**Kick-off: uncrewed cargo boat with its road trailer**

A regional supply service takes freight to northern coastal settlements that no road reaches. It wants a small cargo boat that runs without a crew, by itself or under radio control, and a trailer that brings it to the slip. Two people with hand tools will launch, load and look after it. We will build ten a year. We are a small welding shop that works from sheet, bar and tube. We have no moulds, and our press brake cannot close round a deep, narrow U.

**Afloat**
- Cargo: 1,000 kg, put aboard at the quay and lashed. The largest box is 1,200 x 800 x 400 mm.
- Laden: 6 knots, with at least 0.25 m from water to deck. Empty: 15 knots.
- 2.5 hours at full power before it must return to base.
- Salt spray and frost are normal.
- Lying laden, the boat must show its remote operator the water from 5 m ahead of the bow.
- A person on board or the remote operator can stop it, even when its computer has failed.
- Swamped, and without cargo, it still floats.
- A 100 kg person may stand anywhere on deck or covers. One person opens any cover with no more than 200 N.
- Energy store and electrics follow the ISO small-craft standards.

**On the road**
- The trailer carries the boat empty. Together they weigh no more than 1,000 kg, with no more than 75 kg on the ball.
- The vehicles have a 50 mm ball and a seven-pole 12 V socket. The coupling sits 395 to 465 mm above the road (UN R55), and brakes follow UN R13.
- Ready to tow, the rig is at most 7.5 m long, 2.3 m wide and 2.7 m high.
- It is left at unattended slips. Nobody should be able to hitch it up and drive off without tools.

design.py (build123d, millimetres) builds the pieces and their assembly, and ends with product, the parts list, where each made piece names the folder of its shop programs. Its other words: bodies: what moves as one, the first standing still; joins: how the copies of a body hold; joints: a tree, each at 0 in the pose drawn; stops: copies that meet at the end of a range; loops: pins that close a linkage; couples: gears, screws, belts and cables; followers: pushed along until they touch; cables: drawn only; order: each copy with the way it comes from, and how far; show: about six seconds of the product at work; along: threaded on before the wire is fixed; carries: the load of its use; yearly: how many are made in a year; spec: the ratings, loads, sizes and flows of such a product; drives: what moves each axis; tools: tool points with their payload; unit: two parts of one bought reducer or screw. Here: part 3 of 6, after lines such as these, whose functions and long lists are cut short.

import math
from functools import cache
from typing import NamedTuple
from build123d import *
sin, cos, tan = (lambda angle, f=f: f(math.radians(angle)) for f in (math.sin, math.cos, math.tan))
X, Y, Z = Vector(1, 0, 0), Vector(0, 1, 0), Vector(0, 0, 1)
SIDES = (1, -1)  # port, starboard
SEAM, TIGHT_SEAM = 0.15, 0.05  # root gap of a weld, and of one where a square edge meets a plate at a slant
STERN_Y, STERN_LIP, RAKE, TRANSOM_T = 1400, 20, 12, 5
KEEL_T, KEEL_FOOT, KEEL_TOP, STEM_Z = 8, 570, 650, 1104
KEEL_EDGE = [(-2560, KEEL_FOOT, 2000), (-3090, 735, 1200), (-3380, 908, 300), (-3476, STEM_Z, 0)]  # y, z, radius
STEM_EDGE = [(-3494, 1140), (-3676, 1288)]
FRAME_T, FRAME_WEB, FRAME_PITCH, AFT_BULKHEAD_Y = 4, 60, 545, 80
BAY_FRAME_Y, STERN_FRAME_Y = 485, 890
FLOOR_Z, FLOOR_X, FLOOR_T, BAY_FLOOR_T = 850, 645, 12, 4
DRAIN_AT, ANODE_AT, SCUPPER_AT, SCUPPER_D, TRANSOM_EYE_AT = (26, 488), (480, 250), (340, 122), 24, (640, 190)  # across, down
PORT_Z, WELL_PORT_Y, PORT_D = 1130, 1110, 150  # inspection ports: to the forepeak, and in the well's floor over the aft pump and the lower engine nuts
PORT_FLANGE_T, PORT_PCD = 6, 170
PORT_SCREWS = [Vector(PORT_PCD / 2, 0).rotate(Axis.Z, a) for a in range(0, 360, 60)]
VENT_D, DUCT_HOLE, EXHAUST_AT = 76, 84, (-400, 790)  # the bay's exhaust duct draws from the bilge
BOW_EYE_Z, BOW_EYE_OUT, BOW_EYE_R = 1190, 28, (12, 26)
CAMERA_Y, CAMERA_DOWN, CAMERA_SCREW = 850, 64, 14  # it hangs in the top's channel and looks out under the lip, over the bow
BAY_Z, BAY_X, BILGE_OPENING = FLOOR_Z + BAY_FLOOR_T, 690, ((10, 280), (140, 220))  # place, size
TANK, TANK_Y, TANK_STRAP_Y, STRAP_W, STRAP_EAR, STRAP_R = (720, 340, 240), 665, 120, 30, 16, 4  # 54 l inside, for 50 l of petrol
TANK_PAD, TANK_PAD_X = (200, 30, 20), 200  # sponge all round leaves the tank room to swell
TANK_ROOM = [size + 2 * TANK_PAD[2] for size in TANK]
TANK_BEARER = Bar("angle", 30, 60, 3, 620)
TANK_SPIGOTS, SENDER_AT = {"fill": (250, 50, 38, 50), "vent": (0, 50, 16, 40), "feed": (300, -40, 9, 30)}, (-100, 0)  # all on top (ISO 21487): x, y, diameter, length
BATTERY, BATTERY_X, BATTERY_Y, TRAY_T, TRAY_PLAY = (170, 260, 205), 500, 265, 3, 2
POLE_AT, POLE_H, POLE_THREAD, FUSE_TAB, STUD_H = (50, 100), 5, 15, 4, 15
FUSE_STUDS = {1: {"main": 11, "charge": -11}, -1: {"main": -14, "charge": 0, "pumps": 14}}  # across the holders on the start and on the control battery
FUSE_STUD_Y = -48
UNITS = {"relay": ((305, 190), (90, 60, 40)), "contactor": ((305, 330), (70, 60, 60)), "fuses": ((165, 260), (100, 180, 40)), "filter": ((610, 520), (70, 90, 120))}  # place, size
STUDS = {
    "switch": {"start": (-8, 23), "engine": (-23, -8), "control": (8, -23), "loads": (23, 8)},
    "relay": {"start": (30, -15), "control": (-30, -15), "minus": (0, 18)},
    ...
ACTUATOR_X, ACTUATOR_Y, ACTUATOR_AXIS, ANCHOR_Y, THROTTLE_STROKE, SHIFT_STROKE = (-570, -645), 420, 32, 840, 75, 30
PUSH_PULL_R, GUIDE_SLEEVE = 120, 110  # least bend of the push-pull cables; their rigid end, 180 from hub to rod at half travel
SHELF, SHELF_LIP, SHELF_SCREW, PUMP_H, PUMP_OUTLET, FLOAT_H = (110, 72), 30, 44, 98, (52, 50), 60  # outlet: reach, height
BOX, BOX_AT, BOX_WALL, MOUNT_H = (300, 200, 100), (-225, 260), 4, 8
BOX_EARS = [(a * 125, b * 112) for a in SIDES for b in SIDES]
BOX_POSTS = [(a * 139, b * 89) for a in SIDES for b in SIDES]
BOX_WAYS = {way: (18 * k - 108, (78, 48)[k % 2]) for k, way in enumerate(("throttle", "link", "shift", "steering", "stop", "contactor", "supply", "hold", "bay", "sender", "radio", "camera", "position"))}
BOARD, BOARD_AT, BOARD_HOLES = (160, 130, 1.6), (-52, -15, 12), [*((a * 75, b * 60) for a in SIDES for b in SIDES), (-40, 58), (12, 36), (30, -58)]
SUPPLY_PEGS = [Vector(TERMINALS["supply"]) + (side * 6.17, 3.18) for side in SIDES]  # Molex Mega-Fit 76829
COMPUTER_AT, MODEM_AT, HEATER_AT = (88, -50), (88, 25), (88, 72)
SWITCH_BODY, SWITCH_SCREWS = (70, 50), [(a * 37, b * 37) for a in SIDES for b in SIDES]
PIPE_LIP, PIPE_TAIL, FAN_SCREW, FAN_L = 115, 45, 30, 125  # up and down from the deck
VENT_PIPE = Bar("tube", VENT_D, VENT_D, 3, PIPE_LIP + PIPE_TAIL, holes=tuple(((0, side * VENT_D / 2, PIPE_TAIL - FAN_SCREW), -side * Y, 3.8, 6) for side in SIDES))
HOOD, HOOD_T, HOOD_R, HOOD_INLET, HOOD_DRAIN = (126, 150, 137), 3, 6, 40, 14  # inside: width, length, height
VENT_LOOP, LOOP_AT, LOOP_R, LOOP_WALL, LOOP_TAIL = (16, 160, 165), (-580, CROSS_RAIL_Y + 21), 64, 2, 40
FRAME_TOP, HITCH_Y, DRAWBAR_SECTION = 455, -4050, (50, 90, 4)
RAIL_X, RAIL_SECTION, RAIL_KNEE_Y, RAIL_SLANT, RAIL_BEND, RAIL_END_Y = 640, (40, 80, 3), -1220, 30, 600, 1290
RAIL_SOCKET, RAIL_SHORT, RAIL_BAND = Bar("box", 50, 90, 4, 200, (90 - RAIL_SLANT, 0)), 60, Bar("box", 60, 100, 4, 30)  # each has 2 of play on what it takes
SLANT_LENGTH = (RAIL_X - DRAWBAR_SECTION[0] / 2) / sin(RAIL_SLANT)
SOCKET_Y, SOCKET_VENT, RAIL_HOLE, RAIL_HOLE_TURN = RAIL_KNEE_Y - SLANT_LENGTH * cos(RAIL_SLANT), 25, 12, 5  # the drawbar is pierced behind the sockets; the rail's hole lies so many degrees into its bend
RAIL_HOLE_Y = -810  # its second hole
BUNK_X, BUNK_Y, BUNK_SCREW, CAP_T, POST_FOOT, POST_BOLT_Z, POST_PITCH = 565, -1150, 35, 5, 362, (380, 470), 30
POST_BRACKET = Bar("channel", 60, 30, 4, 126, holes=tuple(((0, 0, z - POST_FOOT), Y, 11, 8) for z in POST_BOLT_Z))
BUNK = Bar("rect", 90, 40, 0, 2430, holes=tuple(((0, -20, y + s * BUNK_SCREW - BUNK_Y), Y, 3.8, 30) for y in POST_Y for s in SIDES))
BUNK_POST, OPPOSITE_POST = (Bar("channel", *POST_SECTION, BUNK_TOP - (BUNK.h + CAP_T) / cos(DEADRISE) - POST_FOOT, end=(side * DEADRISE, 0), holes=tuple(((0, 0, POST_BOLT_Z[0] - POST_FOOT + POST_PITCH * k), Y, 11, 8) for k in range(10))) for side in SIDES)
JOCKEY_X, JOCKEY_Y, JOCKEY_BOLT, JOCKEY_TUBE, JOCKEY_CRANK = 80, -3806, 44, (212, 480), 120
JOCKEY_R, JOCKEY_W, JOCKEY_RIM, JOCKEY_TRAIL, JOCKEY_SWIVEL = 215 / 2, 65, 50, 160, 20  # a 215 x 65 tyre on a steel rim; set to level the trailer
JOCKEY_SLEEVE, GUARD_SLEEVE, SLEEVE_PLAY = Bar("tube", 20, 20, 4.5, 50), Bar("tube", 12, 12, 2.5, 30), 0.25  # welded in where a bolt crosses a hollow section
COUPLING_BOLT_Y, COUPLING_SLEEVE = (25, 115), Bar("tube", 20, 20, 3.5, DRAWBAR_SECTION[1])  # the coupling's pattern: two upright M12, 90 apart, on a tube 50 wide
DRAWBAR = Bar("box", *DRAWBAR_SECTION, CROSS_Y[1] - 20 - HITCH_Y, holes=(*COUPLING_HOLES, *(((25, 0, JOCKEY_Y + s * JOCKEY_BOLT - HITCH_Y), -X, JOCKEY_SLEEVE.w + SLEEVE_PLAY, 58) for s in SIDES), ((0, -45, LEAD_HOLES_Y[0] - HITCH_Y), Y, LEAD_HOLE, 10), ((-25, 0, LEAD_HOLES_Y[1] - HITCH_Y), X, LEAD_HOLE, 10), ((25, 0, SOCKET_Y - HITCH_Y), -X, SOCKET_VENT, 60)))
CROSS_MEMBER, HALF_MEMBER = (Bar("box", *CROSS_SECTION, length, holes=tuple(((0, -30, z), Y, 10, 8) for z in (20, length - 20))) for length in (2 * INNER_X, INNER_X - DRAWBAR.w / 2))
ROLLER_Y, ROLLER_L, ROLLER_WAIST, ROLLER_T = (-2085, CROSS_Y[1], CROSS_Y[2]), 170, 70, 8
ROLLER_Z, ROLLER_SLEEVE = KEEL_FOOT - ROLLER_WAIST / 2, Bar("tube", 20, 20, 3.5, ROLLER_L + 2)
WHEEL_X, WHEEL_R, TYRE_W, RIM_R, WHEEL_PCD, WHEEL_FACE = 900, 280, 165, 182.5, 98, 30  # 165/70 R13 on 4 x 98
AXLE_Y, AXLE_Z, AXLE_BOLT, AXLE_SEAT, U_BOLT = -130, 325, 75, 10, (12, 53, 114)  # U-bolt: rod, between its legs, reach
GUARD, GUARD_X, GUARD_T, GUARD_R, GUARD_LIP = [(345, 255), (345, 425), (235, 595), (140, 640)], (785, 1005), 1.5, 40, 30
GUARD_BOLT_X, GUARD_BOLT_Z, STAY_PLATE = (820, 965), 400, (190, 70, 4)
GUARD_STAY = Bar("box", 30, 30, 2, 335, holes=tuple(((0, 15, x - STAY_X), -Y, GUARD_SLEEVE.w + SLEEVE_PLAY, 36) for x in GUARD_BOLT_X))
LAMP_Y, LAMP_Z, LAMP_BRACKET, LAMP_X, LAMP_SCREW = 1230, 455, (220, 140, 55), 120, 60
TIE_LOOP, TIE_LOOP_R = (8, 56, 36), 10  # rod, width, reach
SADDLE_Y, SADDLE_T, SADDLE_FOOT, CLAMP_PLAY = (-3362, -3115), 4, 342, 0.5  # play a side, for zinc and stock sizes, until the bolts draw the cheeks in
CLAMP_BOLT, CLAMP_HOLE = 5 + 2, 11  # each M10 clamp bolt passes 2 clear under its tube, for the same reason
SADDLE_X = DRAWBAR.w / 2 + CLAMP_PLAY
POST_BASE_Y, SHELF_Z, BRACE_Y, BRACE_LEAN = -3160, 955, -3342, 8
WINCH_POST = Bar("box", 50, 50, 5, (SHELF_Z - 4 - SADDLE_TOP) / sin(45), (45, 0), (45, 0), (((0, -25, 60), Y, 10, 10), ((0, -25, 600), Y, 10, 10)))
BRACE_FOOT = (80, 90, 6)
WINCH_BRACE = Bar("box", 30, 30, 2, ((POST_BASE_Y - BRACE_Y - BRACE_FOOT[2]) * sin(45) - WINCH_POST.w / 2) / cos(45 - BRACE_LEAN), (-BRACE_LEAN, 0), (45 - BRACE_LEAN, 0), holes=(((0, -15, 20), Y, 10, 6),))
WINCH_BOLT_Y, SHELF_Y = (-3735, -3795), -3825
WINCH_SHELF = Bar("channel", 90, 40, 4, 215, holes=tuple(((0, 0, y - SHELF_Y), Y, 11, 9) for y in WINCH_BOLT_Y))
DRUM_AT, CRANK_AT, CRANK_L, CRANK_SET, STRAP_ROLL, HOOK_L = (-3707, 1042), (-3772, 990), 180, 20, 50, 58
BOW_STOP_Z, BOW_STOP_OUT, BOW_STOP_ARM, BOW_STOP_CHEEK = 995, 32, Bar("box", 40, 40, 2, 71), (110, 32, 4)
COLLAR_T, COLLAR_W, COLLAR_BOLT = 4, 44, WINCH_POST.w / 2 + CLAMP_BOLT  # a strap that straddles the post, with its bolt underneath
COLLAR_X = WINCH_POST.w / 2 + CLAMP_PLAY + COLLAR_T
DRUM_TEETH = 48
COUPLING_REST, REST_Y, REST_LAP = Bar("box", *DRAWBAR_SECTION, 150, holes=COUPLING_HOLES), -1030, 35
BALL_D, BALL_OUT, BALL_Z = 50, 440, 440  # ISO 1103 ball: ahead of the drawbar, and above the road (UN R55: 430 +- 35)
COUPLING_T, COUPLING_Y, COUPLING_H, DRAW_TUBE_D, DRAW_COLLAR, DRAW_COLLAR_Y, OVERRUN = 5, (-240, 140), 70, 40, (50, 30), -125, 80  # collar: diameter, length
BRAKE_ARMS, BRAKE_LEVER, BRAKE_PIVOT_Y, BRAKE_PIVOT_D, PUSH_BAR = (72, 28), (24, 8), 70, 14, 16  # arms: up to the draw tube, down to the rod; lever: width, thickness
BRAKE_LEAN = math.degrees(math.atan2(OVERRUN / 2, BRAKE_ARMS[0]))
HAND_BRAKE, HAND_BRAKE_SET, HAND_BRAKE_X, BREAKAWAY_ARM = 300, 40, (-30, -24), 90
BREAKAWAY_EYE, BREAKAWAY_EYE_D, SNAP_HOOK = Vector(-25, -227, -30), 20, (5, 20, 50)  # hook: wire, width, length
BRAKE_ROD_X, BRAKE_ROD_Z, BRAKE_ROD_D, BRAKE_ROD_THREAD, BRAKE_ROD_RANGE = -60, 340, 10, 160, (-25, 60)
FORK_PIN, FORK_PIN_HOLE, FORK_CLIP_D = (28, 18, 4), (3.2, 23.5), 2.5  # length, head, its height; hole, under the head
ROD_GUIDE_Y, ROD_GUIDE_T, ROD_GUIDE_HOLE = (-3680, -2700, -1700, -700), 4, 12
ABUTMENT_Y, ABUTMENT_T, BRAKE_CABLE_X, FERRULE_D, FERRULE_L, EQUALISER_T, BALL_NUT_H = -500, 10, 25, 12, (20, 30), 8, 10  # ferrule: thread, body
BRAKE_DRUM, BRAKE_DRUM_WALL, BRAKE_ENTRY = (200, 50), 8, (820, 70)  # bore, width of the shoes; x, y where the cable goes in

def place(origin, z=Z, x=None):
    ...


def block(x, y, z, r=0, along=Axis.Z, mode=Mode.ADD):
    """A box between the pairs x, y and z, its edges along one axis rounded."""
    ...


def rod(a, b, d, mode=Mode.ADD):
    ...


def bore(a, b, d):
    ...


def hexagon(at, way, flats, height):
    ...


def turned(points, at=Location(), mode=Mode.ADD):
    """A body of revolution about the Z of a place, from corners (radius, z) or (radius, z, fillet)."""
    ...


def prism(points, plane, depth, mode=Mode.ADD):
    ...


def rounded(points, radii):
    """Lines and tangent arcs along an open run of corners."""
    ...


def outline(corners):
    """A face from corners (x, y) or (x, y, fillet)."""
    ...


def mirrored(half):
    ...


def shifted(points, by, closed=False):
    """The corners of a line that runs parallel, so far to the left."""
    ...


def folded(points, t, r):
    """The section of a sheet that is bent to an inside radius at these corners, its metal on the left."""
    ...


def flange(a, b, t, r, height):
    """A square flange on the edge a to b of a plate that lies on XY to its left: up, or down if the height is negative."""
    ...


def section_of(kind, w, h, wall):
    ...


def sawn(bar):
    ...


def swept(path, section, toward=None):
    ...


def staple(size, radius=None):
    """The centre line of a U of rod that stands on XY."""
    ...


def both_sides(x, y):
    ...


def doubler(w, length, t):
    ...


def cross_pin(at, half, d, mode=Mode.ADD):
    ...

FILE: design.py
BATTERY_SPAN = BATTERY[0] + 2 * (TRAY_PLAY + TRAY_T)
POLES = [Vector(sign * POLE_AT[0], POLE_AT[1], BATTERY[2] + POLE_H) for sign in SIDES]  # plus, minus
STRAP_SCREWS = [(e * (TANK_ROOM[0] / 2 + STRAP_EAR), TANK_Y + s * TANK_STRAP_Y) for s in SIDES for e in SIDES] + [(s * BATTERY_X + e * (BATTERY_SPAN / 2 + STRAP_EAR), BATTERY_Y) for s in SIDES for e in SIDES]
UNIT_SCREWS = [(x + s * (size[0] / 2 + 8), y) for (x, y), size in UNITS.values() for s in SIDES] + [(x + s * 28, ACTUATOR_Y + y) for x in ACTUATOR_X for s in SIDES for y in (20, 160)]
MOUNT_SCREWS = [(BOX_AT[0] + x, BOX_AT[1] + y) for x, y in BOX_EARS]
BOX_BOSSES = [(BOARD_AT[0] + x, BOARD_AT[1] + y) for x, y in BOARD_HOLES] + [(x + s * 40, y) for x, y in (COMPUTER_AT, MODEM_AT) for s in SIDES]


def make_bay_floor():
    a, b = AFT_BULKHEAD_Y + FRAME_T + SEAM, STERN_FRAME_Y - SEAM
    with BuildPart() as floor:
        with BuildSketch():
            add(outline(mirrored([(BAY_X, a, 8), (BAY_X, b, 8)])))
            with Locations(BILGE_OPENING[0]):
                RectangleRounded(*BILGE_OPENING[1], 20, mode=Mode.SUBTRACT)
            for d, places in ((5.5, STRAP_SCREWS), (4.1, UNIT_SCREWS + MOUNT_SCREWS)):
                with Locations(*places):
                    Circle(d / 2, mode=Mode.SUBTRACT)
        extrude(amount=BAY_FLOOR_T)
    return floor.part


def make_tank_bearer():
    return sawn(TANK_BEARER)


def strap_line(span, height):
    x, reach = span / 2, span / 2 + STRAP_EAR + 10
    return [(-reach, 0), (-x, 0), (-x, height), (x, height), (x, 0), (reach, 0)]


def strap(span, height):
    """A hat of strip that holds a tank or a battery down."""
    with BuildPart() as band:
        with BuildSketch(Plane.XZ):
            add(folded(strap_line(span, height), TRAY_T, STRAP_R))
        extrude(amount=STRAP_W / 2, both=True)
        for side in SIDES:
            bore((side * (span / 2 + STRAP_EAR), 0, 0), (side * (span / 2 + STRAP_EAR), 0, TRAY_T), 7)
    return band.part


@cache
def make_tank_strap():
    return strap(TANK_ROOM[0], TANK_ROOM[2])


@cache
def make_battery_strap():
    return strap(BATTERY_SPAN, TRAY_T + BATTERY[2])


@cache
def make_battery_tray():
    x, y = (size / 2 + TRAY_PLAY - STRAP_R for size in BATTERY[:2])
    corners = [Vector(*c) for c in mirrored([(x, -y), (x, y)])]
    with BuildPart() as tray:
        prism([(c.X, c.Y) for c in corners], Plane.XY, TRAY_T)
        for a, b in zip(corners, corners[1:] + corners[:1]):
            flange(a + (b - a).normalized() * 3, b - (b - a).normalized() * 3, TRAY_T, STRAP_R, 25)
    return tray.part


def make_cable_anchor():
    """Holds the sheaths of the two push-pull cables."""
    with BuildPart() as anchor:
        with BuildSketch(Plane.YZ.offset(min(ACTUATOR_X) - 30)):
            add(folded([(-30, 0), (3, 0), (3, ACTUATOR_AXIS + 22)], 3, 4))
        extrude(amount=max(ACTUATOR_X) - min(ACTUATOR_X) + 60)
        for x in ACTUATOR_X:
            bore((x, 0, ACTUATOR_AXIS), (x, 3, ACTUATOR_AXIS), 16.2)
    return anchor.part


def make_fuel_tank():
    x, y, z = TANK[0] / 2, TANK[1] / 2, TANK[2]
    with BuildPart() as tank:
        with Locations((0, 0, z / 2)):
            Box(*TANK)
        fillet(tank.edges(), 12)
        for *at, d, length in TANK_SPIGOTS.values():
            rod((*at, z), (*at, z + length), d)
        rod((*SENDER_AT, z), (*SENDER_AT, z + 12), 68)
        block((5 - x, x - 5), (5 - y, y - 5), (5, z - 5), 10, mode=Mode.SUBTRACT)
        feed = TANK_SPIGOTS["feed"][:2]
        rod((*feed, z), (*feed, 12), 9)  # pick-up tube
        for (*at, d, length), way in zip(TANK_SPIGOTS.values(), (32, 12, 6)):
            bore((*at, 10), (*at, z + length), way)
    return tank.part


@cache
def make_tank_pad():
    """Drawn as it is fitted."""
    with BuildPart() as pad:
        Box(*TANK_PAD, align=(Align.CENTER, Align.CENTER, Align.MIN))
    return pad.part


def make_tank_vent():
    """A hose tail through the hull's side, under a hood that opens downward behind a flame screen."""
    with BuildPart() as vent:
        turned([(0, -50), (8, -50), (8, -14), (10, -14), (10, 0), (17, 0), (17, 18, 6), (0, 18)])
        bore((0, 0, -50), (0, 0, 13), 12)
        bore((0, 0, 8), (0, 17, 8), 10)
    return vent.part


@cache
def make_battery():
    with BuildPart() as battery:
        with Locations((0, 0, BATTERY[2] / 2)):
            Box(*BATTERY)
        fillet(battery.edges(), 4)
        for at in POLES:
            rod(at - Z * POLE_H, at, 18)
            bore(at, at - Z * POLE_THREAD, 8)
    return battery.part


def terminal_fuse(side):
    """Flat strip fuses in a holder that is bolted to a battery's plus pole."""
    with BuildPart() as holder:
        block((-22, 22), (-62, -12), (-POLE_H, 8), 6)
        block((-10, 10), (-20, 10), (0, FUSE_TAB), 6)
        bore((0, 0, 0), (0, 0, FUSE_TAB), 8.5)
        for x in FUSE_STUDS[side].values():
            rod((x, FUSE_STUD_Y, 8), (x, FUSE_STUD_Y, STUD_H), 8)
    return holder.part


def make_start_fuse():
    return terminal_fuse(1)


def make_control_fuse():
    return terminal_fuse(-1)


def eared_box(size, ears, studs=(), t=4, hole=5.2):
    """A unit with flat ears for its screws, and terminal studs on top."""
    w, d, h = size
    with BuildPart() as unit:
        block((-w / 2, w / 2), (-d / 2, d / 2), (0, h), 5)
        for x, y in ears:
            block((0, x + math.copysign(7, x)), (y - 7, y + 7), (0, t), 5)
            bore((x, y, 0), (x, y, t), hole)
        for x, y in studs:
            rod((x, y, h), (x, y, h + STUD_H), 8)
    return unit.part


def bay_unit(name):
    size = UNITS[name][1]
    return eared_box(size, both_sides(size[0] / 2 + 8, 0), STUDS[name].values())


KNOB_STEM = [(0, -12), (7, -12), (7, -6), (4, -6), (4, 0)]


def make_main_switch():
    """It hangs in the deck, where a hand reaches it with the covers shut."""
    d, deep = SWITCH_BODY
    with BuildPart() as switch:
        block((-45, 45), (-45, 45), (0, 4), 8)
        rod((0, 0, 0), (0, 0, -deep), d)
        for at in STUDS["switch"].values():
            rod((*at, -deep), (*at, -deep - STUD_H), 8)
        for at in SWITCH_SCREWS:
            bore((*at, 0), (*at, 4), 5.2)
        turned([*KNOB_STEM, (0, 0)], Pos(0, 0, 4), Mode.SUBTRACT)
    return switch.part


def make_switch_knob():
    with BuildPart() as knob:
        turned([*KNOB_STEM, (18, 0), (18, 6, 2), (0, 6)])
        block((-4, 4), (-17, 17), (6, 22), 3)
    return knob.part


def make_charge_relay():
    return bay_unit("relay")


def make_steering_contactor():
    return bay_unit("contactor")


def make_fuse_block():
    return bay_unit("fuses")


def make_fuel_filter():
    return bay_unit("filter")


@cache
def make_actuator_body():
    with BuildPart() as body:
        with Locations((0, 90, 0)):
            add(eared_box((40, 180, 52), [(s * 28, y) for s in SIDES for y in (-70, 70)]))
        block((-20, 20), (0, 30), (40, 94), 8, Axis.Y)
        rod((0, 30, 74), (0, 115, 74), 36)
        bore((0, 30, ACTUATOR_AXIS), (0, 180, ACTUATOR_AXIS), 16.1)
    return body.part


@cache
def make_actuator_rod():
    """Its origin is the tip, where the cable's core is screwed in."""
    with BuildPart() as plunger:
        turned([(0, -170), (8, -170), (8, -14), (6, -12), (6, 0), (0, 0)])
    return plunger.part


@cache
def make_cable_hub():
    """Swaged on the sheath of a push-pull cable, with the sleeve that guides its rod."""
    with BuildPart() as hub:
        hexagon((0, 0, 0), Z, 22, 6)
        turned([(0, -GUIDE_SLEEVE), (5.5, -GUIDE_SLEEVE), (5.5, -11), (8, -11), (8, 0), (6.5, 0), (6.5, 28), (0, 28)])
        bore((0, 0, -GUIDE_SLEEVE), (0, 0, 28), 8.2)
    return hub.part


@cache
def make_bilge_pump():
    reach, up = PUMP_OUTLET
    with BuildPart() as pump:
        add(eared_box((66, 66, 24), both_sides(SHELF_SCREW, 0)))
        turned([(0, 24), (31, 24), (29, PUMP_H, 10), (0, PUMP_H)])
        rod((0, 0, up), (0, -reach, up), 19)
        for x in range(-20, 21, 10):  # strainer
            block((x - 2, x + 2), (-33, 33), (3, 16), mode=Mode.SUBTRACT)
        bore((0, 0, 10), (0, 0, up + 10), 40)
        bore((0, 0, up), (0, -reach, up), 15)
    return pump.part


@cache
def make_float_switch():
    """The float rises in a slotted guard."""
    with BuildPart() as switch:
        add(eared_box((66, 40, FLOAT_H), both_sides(SHELF_SCREW, 0)))
        for x in range(-20, 21, 10):
            block((x - 2, x + 2), (-20, 20), (3, FLOAT_H - 20), mode=Mode.SUBTRACT)
    return switch.part


def make_control_box():
    x, y, z = BOX[0] / 2, BOX[1] / 2, BOX[2]
    with BuildPart() as box:
        block((-x, x), (-y, y), (0, z), 10)
        for a, b in BOX_EARS:
            block((a - 10, a + 10), (0, b + math.copysign(10, b)), (0, BOX_WALL), 8)
            bore((a, b, 0), (a, b, BOX_WALL), 5.2)
        block((BOX_WALL - x, x - BOX_WALL), (BOX_WALL - y, y - BOX_WALL), (BOX_WALL, z), 6, mode=Mode.SUBTRACT)
        for places, top, d, depth in ((BOX_POSTS, z, 4, 14), (BOX_BOSSES, BOARD_AT[2], 3, 8)):
            for at in places:
                rod((*at, BOX_WALL), (*at, top), 5 * d - 5 if d > 3 else 7)
                bore((*at, top - depth), (*at, top), d)
        for across, up in BOX_WAYS.values():
            bore((across, y - BOX_WALL, up), (across, y, up), 16.2)
    return box.part


def make_box_lid():
    with BuildPart() as lid:
        block((-BOX[0] / 2, BOX[0] / 2), (-BOX[1] / 2, BOX[1] / 2), (0, BOX_WALL), 10)
        for at in BOX_POSTS:
            bore((*at, 0), (*at, BOX_WALL), 4.5)
    return lid.part


@cache
def make_box_socket():
    """A rib in its mouth keys the plug."""
    with BuildPart() as socket:
        hexagon((0, 0, 0), Z, 19, 4)
        rod((0, 0, -BOX_WALL - 7), (0, 0, 14), 16)
        bore((0, 0, -BOX_WALL - 7), (0, 0, 4), 8.2)
        bore((0, 0, 4), (0, 0, 14), 13)
        block((-1, 1), (5, 7), (4, 14))
    return socket.part


@cache
def make_box_plug():
    with BuildPart() as plug:
        turned([(4.1, 4), (6.4, 4), (6.4, 14), (8, 14), (8, 6), (10, 6), (10, 20, 1), (8.5, 20), (8.5, 36), (6, 46), (4.1, 46)])
        block((-1.2, 1.2), (4.8, 7), (4, 14), mode=Mode.SUBTRACT)
    return plug.part


@cache
def make_rubber_mount():
    with BuildPart() as mount:
        turned([(2.6, 0), (10, 0, 2), (10, MOUNT_H, 2), (2.6, MOUNT_H)])
    return mount.part


def make_controller_board():
    with BuildPart() as board:
        with BuildSketch():
            Rectangle(*BOARD[:2])
            with Locations(*BOARD_HOLES):
                Circle(1.6, mode=Mode.SUBTRACT)
            with Locations(*SUPPLY_PEGS):
                Circle(1.5, mode=Mode.SUBTRACT)
        extrude(amount=BOARD[2])
    return board.part


def make_computer():
    return eared_box((68, 62, 28), both_sides(40, 0), t=BOARD[2], hole=3.2)


def make_radio_modem():
    return eared_box((68, 44, 20), both_sides(40, 0), t=BOARD[2], hole=3.2)


def make_heater_pad():
    with BuildPart() as pad:
        block((-35, 35), (-15, 15), (0, 2), 3)
    return pad.part


def puck_stem():
    rod((0, 0, 0), (0, 0, -14), 20)


def make_position_receiver():
    with BuildPart() as puck:
        turned([(0, 0), (48, 0), (48, 14, 6), (36, 34, 25), (0, 36)])
        puck_stem()
    return puck.part


def make_radio_aerial():
    with BuildPart() as puck:
        turned([(0, 0), (45, 0), (45, 10, 4), (36, 30, 12), (0, 30)])
        puck_stem()
    return puck.part


def make_camera():
    """Its origin is the face of the foot that it hangs from."""
    with BuildPart() as camera:
        turned([(0, 0), (20, 0), (20, -8), (8, -12), (8, 16 - CAMERA_DOWN), (0, 16 - CAMERA_DOWN)])
        turned([(0, -32), (22, -32, 10), (22, 36), (18, 36), (18, 30), (9, 30), (7, 33), (0, 34)], place((0, 0, -CAMERA_DOWN), -Y))
        for at in both_sides(CAMERA_SCREW, 0):
            bore((*at, 0), (*at, -8), 4)
    return camera.part


def make_stop_button_body():
    with BuildPart() as body:
        turned([(0, -47), (9, -47), (9, -13), (11, -13), (11, 0), (14.75, 0), (14.75, 11, 1.2), (9.15, 11), (9.15, 5.2), (0, 5.2)])
    return body.part


def make_stop_button_head():
    with BuildPart() as head:
        turned([(0, 10.2), (9, 10.2), (9, 20), (20, 20, 1.5), (20, 39, 9), (0, 39)])
    return head.part


def make_fuel_filler():
    with BuildPart() as filler:
        turned([(16, -60), (19, -60), (19, -20), (25, -20), (25, 0), (42, 0), (40, 4), (26, 4), (26, 6), (0, 6), (0, -4), (16, -4)])
    return filler.part


@cache
def make_drain_plug():
    with BuildPart() as plug:
        turned([(0, -14), (10, -14), (10, 0), (18, 0), (17, 4), (0, 4)])
        block((-12, 12), (-2, 2), (4, 16), 1.5)
    return plug.part


@cache
def make_anode():
    with BuildPart() as anode:
        turned([(4.5, 0), (35, 0), (33, 15, 6), (11, 15), (11, 7), (4.5, 7)])
    return anode.part


def make_inspection_port():
    with BuildPart() as port:
        turned([(0, 0), (PORT_D / 2 - 6, 0), (PORT_D / 2 - 6, -12), (PORT_D / 2 - 0.2, -12), (PORT_D / 2 - 0.2, 0), (PORT_D / 2 + 20, 0), (PORT_D / 2 + 18, PORT_FLANGE_T), (0, PORT_FLANGE_T)])
        block((-40, 40), (-4, 4), (PORT_FLANGE_T, PORT_FLANGE_T + 5), 3)
        for at in PORT_SCREWS:
            bore(at, at + Z * PORT_FLANGE_T, 5.5)
    return port.part


@cache
def make_scupper_valve():
    """A rubber duckbill: it lets the well drain, and the sea presses it shut."""
    r = SCUPPER_D / 2
    with BuildPart() as valve:
        turned([(0, -TRANSOM_T), (r - 0.1, -TRANSOM_T), (r - 0.1, 0), (r + 12, 0), (r + 11, 4), (0, 4)])
        prism(mirrored([(r + 2, 4), (1.5, 40)]), Plane.YZ.offset(-r - 2), SCUPPER_D + 4)
        bore((0, 0, -TRANSOM_T), (0, 0, 4), SCUPPER_D - 4)
        prism(mirrored([(r, 4), (0.1, 38), (0.1, 40)]), Plane.YZ.offset(-r), SCUPPER_D, Mode.SUBTRACT)
    return valve.part


def make_vent_loop():
    with BuildPart() as loop:
        swept(staple(VENT_LOOP, LOOP_R), section_of("tube", VENT_LOOP[0], 0, LOOP_WALL))
    return loop.part


def make_vent_pipe():
    return sawn(VENT_PIPE)


@cache
def make_vent_hood():
    width, length, high = HOOD
    with BuildPart() as hood:
        with BuildSketch(Plane.YZ):
            add(folded([(-length / 2, HOOD_INLET), (-length / 2, high), (length / 2, high), (length / 2, 0)], HOOD_T, HOOD_R))
        extrude(amount=width / 2, both=True)
    return hood.part


@cache
def make_vent_cheek():
    """Closes one side of a hood; its aft corner is snipped for a drain."""
    y, top, r = HOOD[1] / 2 + HOOD_T, HOOD[2] + HOOD_T, HOOD_R + HOOD_T
    with BuildPart() as cheek:
        with BuildSketch():
            add(outline([(-y, 0), (y - HOOD_DRAIN, 0), (y, HOOD_DRAIN), (y, top, r), (-y, top, r)]))
        extrude(amount=HOOD_T)
    return cheek.part


def make_bay_blower():
    """An in-line fan whose socket is screwed to the tail of a standpipe; its origin is at the deck."""
    r, mouth, foot = VENT_D / 2, 15 - FAN_SCREW, 30 - FAN_L
    with BuildPart() as blower:
        turned([(0, mouth), (r + 4, mouth), (r + 4, foot), (r, foot), (r, -FAN_L), (0, -FAN_L)])
        rod((0, -r - 5, -FAN_SCREW), (0, r + 5, -FAN_SCREW), 14)
        turned([(0, mouth), (r + 0.2, mouth), (r + 0.2, -PIPE_TAIL), (r - 3, -PIPE_TAIL), (r - 3, -FAN_L), (0, -FAN_L)], mode=Mode.SUBTRACT)
        bore((0, -r - 5, -FAN_SCREW), (0, r + 5, -FAN_SCREW), 5.2)
        rod((0, 0, -PIPE_TAIL - 5), (0, 0, foot - 15), 32)  # motor
        block((2 - r, r - 2), (-1.5, 1.5), (-PIPE_TAIL - 10, foot))
    return blower.part


# ================================================================ Trailer
RAIL_Z = FRAME_TOP - RAIL_SECTION[1] / 2
SLANT = Vector(-sin(RAIL_SLANT), -cos(RAIL_SLANT))
KNEE = Vector(RAIL_X, RAIL_KNEE_Y)
RAIL_PATH = rounded([(RAIL_X, RAIL_END_Y), KNEE, KNEE + SLANT * (SLANT_LENGTH - RAIL_SHORT)], [RAIL_BEND])
RAIL_OUT = X.rotate(Axis.Z, -RAIL_HOLE_TURN)
RAIL_VENTS = [(RAIL_PATH[1].arc_center + RAIL_OUT * (RAIL_BEND + RAIL_SECTION[0] / 2), -RAIL_OUT, RAIL_HOLE, 10), (Vector(RAIL_X + RAIL_SECTION[0] / 2, RAIL_HOLE_Y), -X, RAIL_HOLE, 10)]
U_BOLTS = [(side * RAIL_X, AXLE_Y + end * AXLE_BOLT) for side in SIDES for end in SIDES]
U_LEGS = [(x + leg * U_BOLT[1] / 2, y) for x, y in U_BOLTS for leg in SIDES]
GUARD_LINE = mirrored(GUARD)
STEM_WAY = (Vector(0, *KEEL_EDGE[-1][:2]) - Vector(0, *KEEL_EDGE[-2][:2])).normalized()
BOW_STOP = place(Vector(0, *KEEL_EDGE[-1][:2]) + STEM_WAY * ((BOW_STOP_Z - STEM_Z) / STEM_WAY.Z), STEM_WAY, X)  # its y points aft, into the hull
EYE_WAY = (Vector(0, *STEM_EDGE[1]) - Vector(0, *STEM_EDGE[0])).normalized()
BOW_EYE_PLACE = place(Vector(0, *STEM_EDGE[0]) + EYE_WAY * ((BOW_EYE_Z - STEM_EDGE[0][1]) / EYE_WAY.Z), X.cross(EYE_WAY), X)
EYE = (BOW_EYE_PLACE * Pos(0, 0, BOW_EYE_OUT)).position
DRUM = Vector(0, *DRUM_AT)
PULL = (EYE - DRUM).normalized().rotate(Axis.X, -math.degrees(math.asin((STRAP_ROLL - 1) / (EYE - DRUM).length)))
HOOK = place(EYE - PULL * (BOW_EYE_R[0] + 5.5), X.cross(PULL), X)


def make_drawbar():
    return sawn(DRAWBAR)


@cache
def make_side_rail():
    with BuildPart() as rail:
        swept(RAIL_PATH, section_of("box", *RAIL_SECTION), -X)
        for at, along, d, depth in RAIL_VENTS:
            bore(at, at + along * depth, d)
    return rail.part


def make_rail_socket():
    return sawn(RAIL_SOCKET)


def make_rail_band():
    return sawn(RAIL_BAND)


def make_cross_member():
    return sawn(CROSS_MEMBER)


def make_half_member():
    return sawn(HALF_MEMBER)


def make_bunk_post():
    return sawn(BUNK_POST)


def make_opposite_post():
    return sawn(OPPOSITE_POST)


def make_post_bracket():
    return sawn(POST_BRACKET)


def make_bunk():
    return sawn(BUNK)


@cache
def make_bunk_cap():
    with BuildPart() as cap:
        with BuildSketch():
            RectangleRounded(64, 2 * BUNK_SCREW + 36, 8)
        extrude(amount=CAP_T)
        for side in SIDES:
            turned([(0, 0), (6.1, 0), (3.25, 2.85), (3.25, CAP_T), (0, CAP_T)], Pos(0, side * BUNK_SCREW, 0), Mode.SUBTRACT)
    return cap.part


@cache
def make_roller_bracket():
    x, axis = ROLLER_SLEEVE.length / 2 + ROLLER_T, ROLLER_Z - FRAME_TOP
    with BuildPart() as bracket:
        with BuildSketch(Plane.XZ):
            add(folded([(-x, axis + 20), (-x, 0), (x, 0), (x, axis + 20)], ROLLER_T, 1.5 * ROLLER_T))
        extrude(amount=20, both=True)
        prism(mirrored([(20, -1), (20, axis + 20, 14)]), Plane.YZ.offset(-x), 2 * x, Mode.INTERSECT)
        cross_pin(Z * axis, x, 12.5, Mode.SUBTRACT)
    return bracket.part


def make_roller_sleeve():
    return sawn(ROLLER_SLEEVE)


@cache
def make_keel_roller():
    half = [(ROLLER_SLEEVE.w / 2 + 0.5, ROLLER_L / 2), (48, ROLLER_L / 2, 4), (48, ROLLER_L / 2 - 18, 6), (ROLLER_WAIST / 2, 14, 10)]
    with BuildPart() as roller:
        turned(half + [(c[0], -c[1], *c[2:]) for c in reversed(half)])
    return roller.part


def make_axle():
    """A rubber torsion axle: tube, two seats for the rails, trailing arms, stubs, and the brakes' back plates with their shoes."""
    seat, shoe = FRAME_TOP - RAIL_SECTION[1], BRAKE_DRUM[0] / 2 - 0.5
    with BuildPart() as axle:
        block((-GUARD_X[0] + 25, GUARD_X[0] - 25), (AXLE_Y - 38, AXLE_Y + 38), (AXLE_Z - 38, AXLE_Z + 38), 16, Axis.X)
        for side in SIDES:
            block((side * (RAIL_X - 45), side * (RAIL_X + 45)), (AXLE_Y - AXLE_BOLT - 22, AXLE_Y + AXLE_BOLT + 22), (seat - AXLE_SEAT, seat), 8)
            block((side * (RAIL_X - 4), side * (RAIL_X + 4)), (AXLE_Y - 52, AXLE_Y + 52), (AXLE_Z - 46, seat - AXLE_SEAT))
            prism([(AXLE_Y - 30, AXLE_Z + 44, 28), (AXLE_Y - 44, AXLE_Z - 18, 28), (22, WHEEL_R - 36, 24), (34, WHEEL_R + 18, 24)], Plane.YZ.offset(side * (GUARD_X[0] - 25)), side * 30)
            turned([(0, GUARD_X[0]), (22, GUARD_X[0]), (22, WHEEL_X - 40), (15, WHEEL_X - 40), (15, WHEEL_X + 42), (19, WHEEL_X + 42), (19, WHEEL_X + 52), (0, WHEEL_X + 52)], place((0, 0, WHEEL_R), X * side))
            turned([(0, -8), (shoe + 14, -8), (shoe + 14, -4), (shoe, -4), (shoe, BRAKE_DRUM[1]), (shoe - 7, BRAKE_DRUM[1]), (shoe - 7, -4), (0, -4)], place((side * (WHEEL_X - 38), 0, WHEEL_R), X * side))
            rod(*((side * x, BRAKE_ENTRY[1], WHEEL_R) for x in (BRAKE_ENTRY[0], WHEEL_X - 44)), 22)
        for at in U_LEGS:
            bore((*at, seat), (*at, seat - AXLE_SEAT), 13)
    return axle.part


@cache
def make_axle_u_bolt():
    with BuildPart() as bolt:
        swept(staple(U_BOLT, 10), section_of("round", U_BOLT[0], 0, 0))
    return bolt.part


WHEEL_BOLTS = [(WHEEL_PCD / 2 * cos(a), WHEEL_PCD / 2 * sin(a)) for a in range(45, 360, 90)]


@cache
def make_wheel_hub():
    """Hub and brake drum in one. Z points outboard from the middle of the tyre."""
    inside, outside = BRAKE_DRUM[0] / 2, BRAKE_DRUM[0] / 2 + BRAKE_DRUM_WALL
    drum = [(inside, WHEEL_FACE - 14), (inside, -39.9), (outside, -39.9), (outside, WHEEL_FACE - 6, 6), (66, WHEEL_FACE - 6)]
    with BuildPart() as hub:
        turned([(15.05, -39.9), (34, -39.9), (34, WHEEL_FACE - 14), *drum, (66, WHEEL_FACE), (29, WHEEL_FACE), (29, 62, 8), (0, 64), (0, 56), (22, 56), (22, 41.9), (15.05, 41.9)])
        for at in WHEEL_BOLTS:
            bore((*at, WHEEL_FACE - 14), (*at, WHEEL_FACE), 12)
    return hub.part


RIM_LINE = [(RIM_R, -68), (RIM_R - 4, -59), (165, -57), (165, -30), (148, -20), (148, 14), (165, 26), (165, 57), (RIM_R - 4, 59), (RIM_R, 68)]  # 4.5J x 13


@cache
def make_wheel_rim():
    disc = [(29.1, WHEEL_FACE), (68, WHEEL_FACE), (86, 58), (104, 58), (146, 8)]
    with BuildPart() as rim:
        turned([*RIM_LINE, *((p.X, p.Y) for p in reversed(shifted(RIM_LINE, 3)))])
        turned([*disc, *((p.X, p.Y) for p in reversed(shifted(disc, 4)))], mode=Mode.ADD)
        turned([*RIM_LINE, (200, 68), (200, -68)], mode=Mode.SUBTRACT)
        for at in WHEEL_BOLTS:
            turned([(0, 0), (6.5, 0), (6.5, WHEEL_FACE), (8.8, WHEEL_FACE + 4), (0, WHEEL_FACE + 4)], Pos(at), Mode.SUBTRACT)
        with PolarLocations(122, 8), Locations((0, 0, 45)):
            Cylinder(12, 50, mode=Mode.SUBTRACT)
    return rim.part


@cache
def make_wheel_bolt():
    with BuildPart() as bolt:
        turned([(0, -20), (6, -20), (6, -4), (6.5, -4), (8.8, 0), (10.5, 3), (0, 3)])
        hexagon((0, 0, 3), Z, 19, 10)
    return bolt.part

@cache
def make_tyre():
    w = TYRE_W / 2
    half = [(165, 45), (165, 57), (RIM_R - 4, 59), (RIM_R, 68), (222, w + 4, 60), (WHEEL_R, w - 8, 22), *((WHEEL_R - deep, z) for at in (42, 14) for deep, z in ((0, at + 3), (7, at + 3), (7, at - 3), (0, at - 3)))]
    lining = [(WHEEL_R - 16, w - 18, 22), (222, w - 6, 50), (180, 47)]
    other = lambda run: [(c[0], -c[1], *c[2:]) for c in reversed(run)]
    with BuildPart() as tyre:
        turned(half + other(half) + other(lining) + lining)
    return tyre.part


@cache
def make_mudguard():
    with BuildPart() as guard:
        with BuildSketch(Plane.YZ.offset(GUARD_X[0])):
            add(folded(GUARD_LINE, GUARD_T, GUARD_R))
        extrude(amount=GUARD_X[1] - GUARD_X[0])
        for x in GUARD_BOLT_X:
            bore((x, -400, GUARD_BOLT_Z), (x, 400, GUARD_BOLT_Z), 6.6)
    return guard.part


@cache
def make_mudguard_lip():
    inner = rounded(shifted(GUARD_LINE, GUARD_LIP), [GUARD_R] * (len(GUARD_LINE) - 2))
    outer = rounded(GUARD_LINE, [GUARD_R + GUARD_T] * (len(GUARD_LINE) - 2))
    with BuildPart() as lip:
        extrude(Face(Wire([*outer, *inner, Edge.make_line(outer[0] @ 0, inner[0] @ 0), Edge.make_line(outer[-1] @ 1, inner[-1] @ 1)])), GUARD_T, Z)
    return lip.part


@cache
def make_stay_plate():
    return doubler(*STAY_PLATE)


def make_mudguard_stay():
    return sawn(GUARD_STAY)


def make_guard_sleeve():
    return sawn(GUARD_SLEEVE)


@cache
def make_lamp_bracket():
    w, h, deep = LAMP_BRACKET
    with BuildPart() as bracket:
        with BuildSketch(Plane.YZ):
            add(folded([(deep, h / 2), (0, h / 2), (0, -h / 2), (deep, -h / 2)], 2, 3))
        extrude(amount=w, dir=X)
        for x, d in ((-LAMP_SCREW, 6.6), (0, 16), (LAMP_SCREW, 6.6)):
            bore((LAMP_X + x, 0, 0), (LAMP_X + x, 2, 0), d)
    return bracket.part


@cache
def make_tail_lamp():
    with BuildPart() as lamp:
        block((-116, 116), (2, 62), (-55, 55), 12, Axis.Y)
        for side in SIDES:
            bore((side * LAMP_SCREW, 2, 0), (side * LAMP_SCREW, 16, 0), 6)
    return lamp.part


@cache
def make_reflector():
    with BuildPart() as reflector:
        block((-47, 47), (-20, 20), (0, 7), 6)
        chamfer(reflector.faces().sort_by(Axis.Z)[-1].edges(), 2)
    return reflector.part


@cache
def make_tie_loop():
    with BuildPart() as loop:
        swept(staple(TIE_LOOP, TIE_LOOP_R), section_of("round", TIE_LOOP[0], 0, 0))
    return loop.part


SADDLE_BOLTS = [(y, FRAME_TOP - DRAWBAR.h - CLAMP_BOLT) for y in (SADDLE_Y[0] + 22, SADDLE_Y[1] - 22)]


def make_saddle_top():
    with BuildPart() as top:
        block((-SADDLE_X - SADDLE_T, SADDLE_X + SADDLE_T), SADDLE_Y, (0, SADDLE_T), 3)
    return top.part


@cache
def make_saddle_cheek():
    with BuildPart() as cheek:
        with BuildSketch():
            add(outline([(SADDLE_Y[0], FRAME_TOP), (SADDLE_Y[0], SADDLE_FOOT, 5), (SADDLE_Y[1], SADDLE_FOOT, 5), (SADDLE_Y[1], FRAME_TOP)]))
            with Locations(*SADDLE_BOLTS):
                Circle(CLAMP_HOLE / 2, mode=Mode.SUBTRACT)
        extrude(amount=SADDLE_T)
    return cheek.part


def make_winch_post():
    return sawn(WINCH_POST)


def make_brace_foot():
    return doubler(*BRACE_FOOT)


def make_winch_brace():
    return sawn(WINCH_BRACE)


def make_winch_shelf():
    return sawn(WINCH_SHELF)


@cache
def make_arm_collar():
    """Half of the strap, drawn about the post: Z points up the arm, and the bolt lies along X. A whole U is too deep for the brake"""
    top, foot = WINCH_POST.w / 2 + COLLAR_T, -COLLAR_BOLT - COLLAR_W / 2
    with BuildPart() as collar:
        with BuildSketch(Plane.XZ):
            add(folded([(COLLAR_X, foot), (COLLAR_X, top), (1, top)], COLLAR_T, COLLAR_T))
        extrude(amount=COLLAR_W / 2, both=True)
        prism(mirrored([(COLLAR_W / 2, foot, COLLAR_W / 2 - 2), (COLLAR_W / 2, top + 1)]), Plane.YZ.offset(-COLLAR_X), 2 * COLLAR_X, Mode.INTERSECT)
        cross_pin(-Z * COLLAR_BOLT, COLLAR_X, CLAMP_HOLE, Mode.SUBTRACT)
    return collar.part


def make_bow_stop_arm():
    return sawn(BOW_STOP_ARM)


@cache
def make_bow_stop_cheek():
    length, w, t = BOW_STOP_CHEEK
    with BuildPart() as cheek:
        with BuildSketch():
            add(outline([(w / 2 - length, -w / 2, 3), (w / 2, -w / 2, 14), (w / 2, w / 2, 14), (w / 2 - length, w / 2, 3)]))
            Circle(5.25, mode=Mode.SUBTRACT)
        extrude(amount=t)
    return cheek.part


def make_bow_stop():
    """A rubber V that takes the stem."""
    with BuildPart() as stop:
        prism(mirrored([(BOW_STOP_ARM.w / 2, -BOW_STOP_OUT - 18, 4), (BOW_STOP_ARM.w / 2, -13), (68, 12, 6), (68, 34, 5), (52, 34, 5), (6, 0)]), Plane.XY.offset(-48), 96)
        for side in SIDES:  # a notch parts each wing into two ribs
            prism([(14, 0, 6), (40, -30), (40, 30)], Plane.YZ.offset(side * 24), side * 50, Mode.SUBTRACT)
        cross_pin(-Y * BOW_STOP_OUT, 30, 10.5, Mode.SUBTRACT)
    return stop.part


def make_winch_frame():
    front, back = CRANK_AT[0] - 48, DRUM_AT[0] + 40
    with BuildPart() as frame:
        block((-42, 42), (front, back), (SHELF_Z, SHELF_Z + 4))
        for side in SIDES:
            prism([(front, SHELF_Z), (back, SHELF_Z), (back - 16, DRUM_AT[1] + 22, 22), (CRANK_AT[0] + 10, CRANK_AT[1] + 42, 40), (front, CRANK_AT[1] + 38, 10)], Plane.YZ.offset(side * 42), -side * 4)
        cross_pin(DRUM, 52, 12)
        for side in SIDES:
            hexagon(DRUM + X * side * 42, X * side, 18, 8)
        cross_pin(Vector(0, front + 14, CRANK_AT[1] + 22), 46, 10)  # the pawl's pin
        cross_pin(Vector(0, *CRANK_AT), 42, 14.1, Mode.SUBTRACT)
        for y in WINCH_BOLT_Y:
            bore((0, y, SHELF_Z), (0, y, SHELF_Z + 4), 11)
    return frame.part


def make_winch_drum():
    with BuildPart() as drum:
        turned([(6.05, -37.8), (16, -37.8), (16, -30), (56, -30), (56, -27), (20, -27), (20, 27), (56, 27), (56, 30), (67, 30), (67, 36), (50, 36), (48, 33), (18, 33), (16, 37.8), (6.05, 37.8)])
        with BuildSketch(Plane.XY.offset(30)):
            with PolarLocations(0, DRUM_TEETH):
                Polygon((62, -1.2), (68, -3.4), (68, 3.4), (62, 1.2), align=None)
        extrude(amount=6, mode=Mode.SUBTRACT)
    return drum.part


def make_winch_crank():
    with BuildPart() as crank:
        turned([(0, -48), (11, -48), (11, -42.2), (7, -42.2), (7, 30), (16, 30), (16, 37.8), (7, 37.8), (7, 66), (12, 66), (12, 78), (0, 78)])
        out = 66 + CRANK_SET
        add(Solid.extrude(Plane.XZ.offset(-11) * folded([(-12, 66), (20, 66), (52, out), (CRANK_L + 12, out)], 6, 6), -Y * 22))
        turned([(0, out + 6), (6, out + 6), (6, out + 16), (4, out + 16), (4, out + 106), (7, out + 106), (7, out + 112, 3), (0, out + 112)], Pos(CRANK_L, 0, 0))
    return crank.part


def make_winch_grip():
    with BuildPart() as grip:
        turned([(4, 82), (9, 82), (12, 130, 150), (9, 172), (4, 172)], Pos(CRANK_L, 0, CRANK_SET))
    return grip.part


def make_winch_strap():
    """The roll on the drum, the free run and its sewn eye."""
    bar = HOOK.position - PULL * HOOK_L
    leaves = DRUM + X.cross(PULL) * (STRAP_ROLL - 1)
    with BuildPart() as webbing:
        cross_pin(DRUM, 22, 2 * STRAP_ROLL - 0.4)
        add(Solid.make_box(44, (bar - leaves).length, 2, Plane(leaves - X * 22 - X.cross(PULL), X, X.cross(PULL))))
        cross_pin(bar, 22, 11)
        cross_pin(bar, 22, 7.1, Mode.SUBTRACT)
        cross_pin(DRUM, 22, 40.1, Mode.SUBTRACT)
    return webbing.part


def make_winch_hook():
    with BuildPart() as hook:
        swept(rounded([(0, -HOOK_L), (42, -HOOK_L), (0, 24), (-42, -HOOK_L), (0, -HOOK_L)], [8, 11, 8]), section_of("round", 7, 0, 0))
    return hook.part


def make_jockey_sleeve():
    return sawn(JOCKEY_SLEEVE)


def make_jockey_clamp():
    """Drawn about the jockey wheel's upright axis."""
    foot, z = DRAWBAR.w / 2 - JOCKEY_X, FRAME_TOP - DRAWBAR.h / 2
    with BuildPart() as clamp:
        block((foot, foot + 6), (-JOCKEY_BOLT - 16, JOCKEY_BOLT + 16), (z - 38, z + 38), 8, Axis.X)
        block((foot, 0), (-24, 24), (z - 30, z + 30))
        rod((0, 0, z - 34), (0, 0, z + 34), 60)
        block((0, 48), (-14, 14), (z - 20, z + 20), 4)
        swept(rounded([(38, 0, z), (38, 36, z), (72, 62, z - 9)], [14]), section_of("round", 10, 0, 0))
        bore((0, 0, z - 40), (0, 0, z + 40), 48)
        for side in SIDES:
            bore((foot, side * JOCKEY_BOLT, z), (foot + 6, side * JOCKEY_BOLT, z), 11)
    return clamp.part


def make_clamp_grip():
    start = Vector(72, 62, FRAME_TOP - DRAWBAR.h / 2 - 9)
    with BuildPart() as grip:
        turned([(0, 0), (8, 0), (10, 50, 5), (0, 50)], place(start, (34, 26, -9)))
    return grip.part


def make_jockey_leg():
    """Outer and inner tube, fork and crank."""
    low, top = JOCKEY_TUBE
    half = JOCKEY_W / 2 + 9
    with BuildPart() as fork:
        block((-half, half), (-24, 30), (low - 26, low - 20))
        block((-half, half), (-24, -18), (low - 74, low - 20))
        for side in SIDES:
            prism([(-24, low - 20), (-24, low - 74), (JOCKEY_TRAIL + 18, JOCKEY_R - 24, 16), (JOCKEY_TRAIL + 26, JOCKEY_R + 18, 16), (30, low - 20)], Plane.YZ.offset(side * half), -side * 6)
        cross_pin(Vector(0, JOCKEY_TRAIL, JOCKEY_R), half + 5, 16)
    with BuildPart() as leg:
        turned([(0, low - 22), (20, low - 22), (20, low), (24, low), (24, top, 5), (8, top + 4), (8, top + 22), (0, top + 22)])
        swept(rounded([(0, 0, top + 20), (0, 0, top + 58), (0, -JOCKEY_CRANK, top + 72), (0, -JOCKEY_CRANK, top + 100)], [14, 14]), section_of("round", 10, 0, 0))
        add(fork.part, rotation=(0, 0, -JOCKEY_SWIVEL))
    return leg.part


def make_jockey_knob():
    """It has three lobes."""
    with BuildPart() as knob:
        turned([(0, 0), (10, 0), (10, 20), (23, 28, 5), (23, 42, 7), (0, 42)])
        with Locations((0, 0, 30)), PolarLocations(28, 3, 30):
            Cylinder(16, 30, mode=Mode.SUBTRACT)
    return knob.part


def make_jockey_wheel():
    hub = JOCKEY_W / 2 + 2.8
    half = [(8.05, hub), (16, hub), (18, 5), (JOCKEY_RIM - 8, 5), (JOCKEY_RIM - 4, JOCKEY_W / 2 - 4), (JOCKEY_RIM, JOCKEY_W / 2 - 4)]
    with BuildPart() as wheel:
        turned(half + [(c[0], -c[1], *c[2:]) for c in reversed(half)])
    return wheel.part


def make_jockey_tyre():
    half = [(JOCKEY_RIM, JOCKEY_W / 2 - 4), (JOCKEY_RIM + 14, JOCKEY_W / 2), (JOCKEY_R, JOCKEY_W / 2, 24)]
    with BuildPart() as tyre:
        turned(half + [(c[0], -c[1], *c[2:]) for c in reversed(half)])
    return tyre.part


def make_trailer_plug():
    with BuildPart() as plug:
        turned([(0, 0), (7, 0), (9, -18), (19, -30, 8), (19, -85), (16, -85), (16, -70), (0, -70)])
    return plug.part


# ================================================================ Coupling, a bought unit drawn from the middle of its tube's mouth, and brake linkage
DRAWBAR_Z = FRAME_TOP - DRAWBAR.h / 2
DRAW_AXIS = place((0, 0, BALL_Z - DRAWBAR_Z), Y, X)
BRAKE_PIVOT = Vector(BRAKE_ROD_X, BRAKE_PIVOT_Y, BRAKE_ROD_Z + BRAKE_ARMS[1] - DRAWBAR_Z)
FORK_Y = HITCH_Y + BRAKE_PIVOT_Y + BRAKE_ARMS[1] * tan(BRAKE_LEAN)
BRAKE_ROD_L = ABUTMENT_Y + BRAKE_ROD_RANGE[0] - FORK_Y
EQUALISER_Y = ROD_GUIDE_Y[-1] + BRAKE_ROD_RANGE[1]
PUSH_BAR_Y = DRAW_COLLAR_Y + (DRAW_COLLAR[1] - PUSH_BAR) / 2


def make_coupling_rest():
    return sawn(COUPLING_REST)


def make_coupling_sleeve():
    return sawn(COUPLING_SLEEVE)


def make_coupling_housing():
    """Its saddle straddles the tube. Damper, bellows, return spring and the hand brake's ratchet are left out"""
    half, z = SADDLE_X + COUPLING_T, DRAW_AXIS.position.Z
    low, front, back = z - COUPLING_H / 2, *COUPLING_Y
    floor = DRAW_COLLAR_Y + DRAW_COLLAR[1] + OVERRUN
    guide, room = DRAW_TUBE_D / 2 + 0.1, DRAW_COLLAR[0] / 2 + 0.5
    with BuildPart() as housing:
        block((-half, half), (front, -1), (low, low + COUPLING_H), 4, Axis.Y)
        block((-half, half), (floor, back), (low, DRAWBAR.h / 2 + COUPLING_T))
        block((-SADDLE_X, SADDLE_X), (-1, back), (low, DRAWBAR.h / 2), mode=Mode.SUBTRACT)
        prism([(0, z), (0, low), *((BRAKE_PIVOT_Y - side * 24, BRAKE_PIVOT.Z - 16, 12) for side in SIDES), (back, low), (back, z)], Plane.YZ.offset(-SADDLE_X), -12)
        rod(BRAKE_PIVOT + X * (BRAKE_LEVER[1] / 2 + 0.2), BRAKE_PIVOT - X * (BRAKE_ROD_X + half), BRAKE_LEVER[0])
        rod(BRAKE_PIVOT + X * BRAKE_LEVER[1], BRAKE_PIVOT + X * (HAND_BRAKE_X[0] - 0.2), BRAKE_PIVOT_D)
        hexagon(BRAKE_PIVOT + X * (HAND_BRAKE_X[0] - 0.2), -X, 21, 8)
        prism(mirrored([(20, -20, 12), (20, 32, 4)]), Plane(BREAKAWAY_EYE + Y * 3, X, -Y), 6)
        bore(BREAKAWAY_EYE - Y * 3, BREAKAWAY_EYE + Y * 3, BREAKAWAY_EYE_D)
        turned([(0, front), (guide, front), (guide, DRAW_COLLAR_Y), (room, DRAW_COLLAR_Y), (room, floor), (0, floor)], DRAW_AXIS, Mode.SUBTRACT)
        block((-half, 0), (DRAW_COLLAR_Y, floor), (z - PUSH_BAR / 2 - 0.2, z + PUSH_BAR / 2 + 0.2), mode=Mode.SUBTRACT)
        for y in COUPLING_BOLT_Y:
            bore((0, y, 0), (0, y, DRAWBAR.h), 13)
    return housing.part


def make_coupling_head():
    """Ball socket with its handle, draw tube, and the bar that pushes the brake lever. The ball's catch is left out"""
    z, r = DRAW_AXIS.position.Z, BALL_D / 2 + 6
    neck, end = COUPLING_Y[0] - OVERRUN - 5, DRAW_COLLAR_Y + DRAW_COLLAR[1]
    nose = Vector(BRAKE_ROD_X, BRAKE_PIVOT_Y - OVERRUN / 2 - (BRAKE_LEVER[0] + PUSH_BAR) / 2 / cos(BRAKE_LEAN), z)
    ball, bar = Pos(0, -BALL_OUT, z), (z - PUSH_BAR / 2, z + PUSH_BAR / 2)
    with BuildPart() as head:
        turned([(0, -22), (r + 4, -22), (r, -14), (r, r + 2, r - 4), (0, r + 2)], ball)
        block((-26, 26), (-BALL_OUT, neck), (z - 22, z + 26), 6, Axis.Y)
        prism([(20, 20), (20, 62, 10), (130, 76, 4), (130, 64, 4), (48, 52, 6), (48, 20)], Plane(ball.position - X * 12, Y, X), 24)
        turned([(0, -22), (BALL_D / 2 + 0.2, -22), (BALL_D / 2 + 0.2, BALL_D / 2, BALL_D / 2), (0, BALL_D / 2)], ball, Mode.SUBTRACT)
        turned([(0, neck), (DRAW_TUBE_D / 2, neck), (DRAW_TUBE_D / 2, DRAW_COLLAR_Y), (DRAW_COLLAR[0] / 2, DRAW_COLLAR_Y), (DRAW_COLLAR[0] / 2, end), (0, end)], DRAW_AXIS)
        block((BRAKE_ROD_X, 0), (PUSH_BAR_Y, PUSH_BAR_Y + PUSH_BAR), bar)
        block((BRAKE_ROD_X - PUSH_BAR / 2, BRAKE_ROD_X + PUSH_BAR / 2), (PUSH_BAR_Y, nose.Y), bar)
        cross_pin(nose, PUSH_BAR / 2, PUSH_BAR)
    return head.part


def make_brake_lever():
    """It turns the draw tube's push into a pull on the rod. Drawn upright about its pivot."""
    (up, down), (w, t) = BRAKE_ARMS, BRAKE_LEVER
    with BuildPart() as lever:
        with BuildSketch(Plane.YZ):
            add(outline(mirrored([(w / 2, -down - 18, 10), (w / 2, up + 32, 6)])))
            Circle(BRAKE_PIVOT_D / 2 + 0.05, mode=Mode.SUBTRACT)
            with Locations((0, -down - 2)):
                SlotCenterToCenter(5, BRAKE_ROD_D + 0.2, rotation=90, mode=Mode.SUBTRACT)
        extrude(amount=t / 2, both=True)
    return lever.part


def make_hand_brake():
    """It shares the brake lever's pivot and takes that along by a peg; the breakaway cable pulls its tail."""
    w, t = BRAKE_LEVER
    way, peg = Vector(-sin(HAND_BRAKE_SET), cos(HAND_BRAKE_SET)), Vector(0, -w / 2 - 6, 44)
    with BuildPart() as lever:
        with BuildSketch(Plane.YZ.offset(HAND_BRAKE_X[0])):
            for tip in (way * HAND_BRAKE, Vector(0, -BREAKAWAY_ARM), Vector(peg.Y, peg.Z)):
                SlotCenterPoint(tip / 2, tip, w)
            Circle(w / 2 + 4)
        extrude(amount=HAND_BRAKE_X[1] - HAND_BRAKE_X[0])
        rod(X * HAND_BRAKE_X[1], -X * (t / 2 + 0.2), w)
        rod(peg + X * HAND_BRAKE_X[1], peg + X * t / 2, 12)
        cross_pin(Vector(), -HAND_BRAKE_X[0], BRAKE_PIVOT_D + 0.1, Mode.SUBTRACT)
        cross_pin(-Z * BREAKAWAY_ARM, -HAND_BRAKE_X[0], 8, Mode.SUBTRACT)
    return lever.part


def make_breakaway_hook():
    d, width, length = SNAP_HOOK
    with BuildPart() as hook:
        swept(rounded([(width / 2, -length / 2), (width / 2, 0), (-width / 2, 0), (-width / 2, -length), (width / 2, -length), (width / 2, -length / 2)], [7] * 4), section_of("round", d, 0, 0))
    return hook.part


def make_brake_rod():
    """Z runs aft from the pin of its fork, DIN 71752 10 x 40."""
    d = BRAKE_ROD_D
    with BuildPart() as piece:
        block((-d, d), (-d, d), (-12, 60), 3)
        block((-d / 2, d / 2), (-d, d), (-12, 40), mode=Mode.SUBTRACT)
        rod(Z * 60, Z * BRAKE_ROD_L, d)
        cross_pin(Vector(), d, d + 0.1, Mode.SUBTRACT)
    return piece.part


def make_fork_pin():
    """ISO 2341 B."""
    (length, head, high), (hole, down), r = FORK_PIN, FORK_PIN_HOLE, BRAKE_ROD_D / 2
    with BuildPart() as pin:
        turned([(0, -length), (r - 1, -length), (r, 2 - length), (r, 0), (head / 2, 0), (head / 2, high, 1), (0, high)])
        cross_pin(-Z * down, r, hole, Mode.SUBTRACT)
    return pin.part


def make_fork_clip():
    """DIN 11024: the straight leg lies along X in the pin's hole, and the other springs over the pin."""
    grip = (BRAKE_ROD_D + FORK_CLIP_D) / 2 + 0.05
    peak = grip / cos(45)
    corners = [(19, 0), (-25, 0), (-25, 12), (-18, 12), (-7.5, peak - 7.5), (0, peak), (7.5, peak - 7.5), (13, 7)]
    with BuildPart() as clip:
        swept(rounded(corners, [5, 5, 4, 4, grip, 4]), section_of("round", FORK_CLIP_D, 0, 0))
    return clip.part


def make_brake_equaliser():
    """The bar rocks on its ball nut, so both cables pull alike; their nipples hook behind its slots."""
    with BuildPart() as bar:
        with BuildSketch():
            RectangleRounded(2 * BRAKE_CABLE_X + 24, 28, 4)
            with Locations(*((side * BRAKE_CABLE_X, 10) for side in SIDES)):
                SlotCenterToCenter(20, 5, rotation=90, mode=Mode.SUBTRACT)
        extrude(amount=EQUALISER_T)
        hexagon(Z * EQUALISER_T, Z, 17, BALL_NUT_H)
        bore(Vector(), Z * (EQUALISER_T + BALL_NUT_H), BRAKE_ROD_D)
    return bar.part


@cache
def make_rod_guide():
    """The rod lies on the floor of its hole. The welded edge ends on the flat of the drawbar's side, above its round corner."""
    x, z, wall = BRAKE_ROD_X, BRAKE_ROD_Z + (ROD_GUIDE_HOLE - BRAKE_ROD_D) / 2, -DRAWBAR.w / 2
    with BuildPart() as guide:
        with BuildSketch():
            add(outline([(wall, DRAWBAR_Z + 6), (wall - 12, DRAWBAR_Z + 6, 4), (x - 15, z + 10, 10), (x - 15, z - 15, 12), (x + 10, z - 15, 10), (wall, FRAME_TOP - DRAWBAR.h + 2 * DRAWBAR.wall)]))
            with Locations((x, z)):
                Circle(ROD_GUIDE_HOLE / 2, mode=Mode.SUBTRACT)
        extrude(amount=ROD_GUIDE_T)
    return guide.part
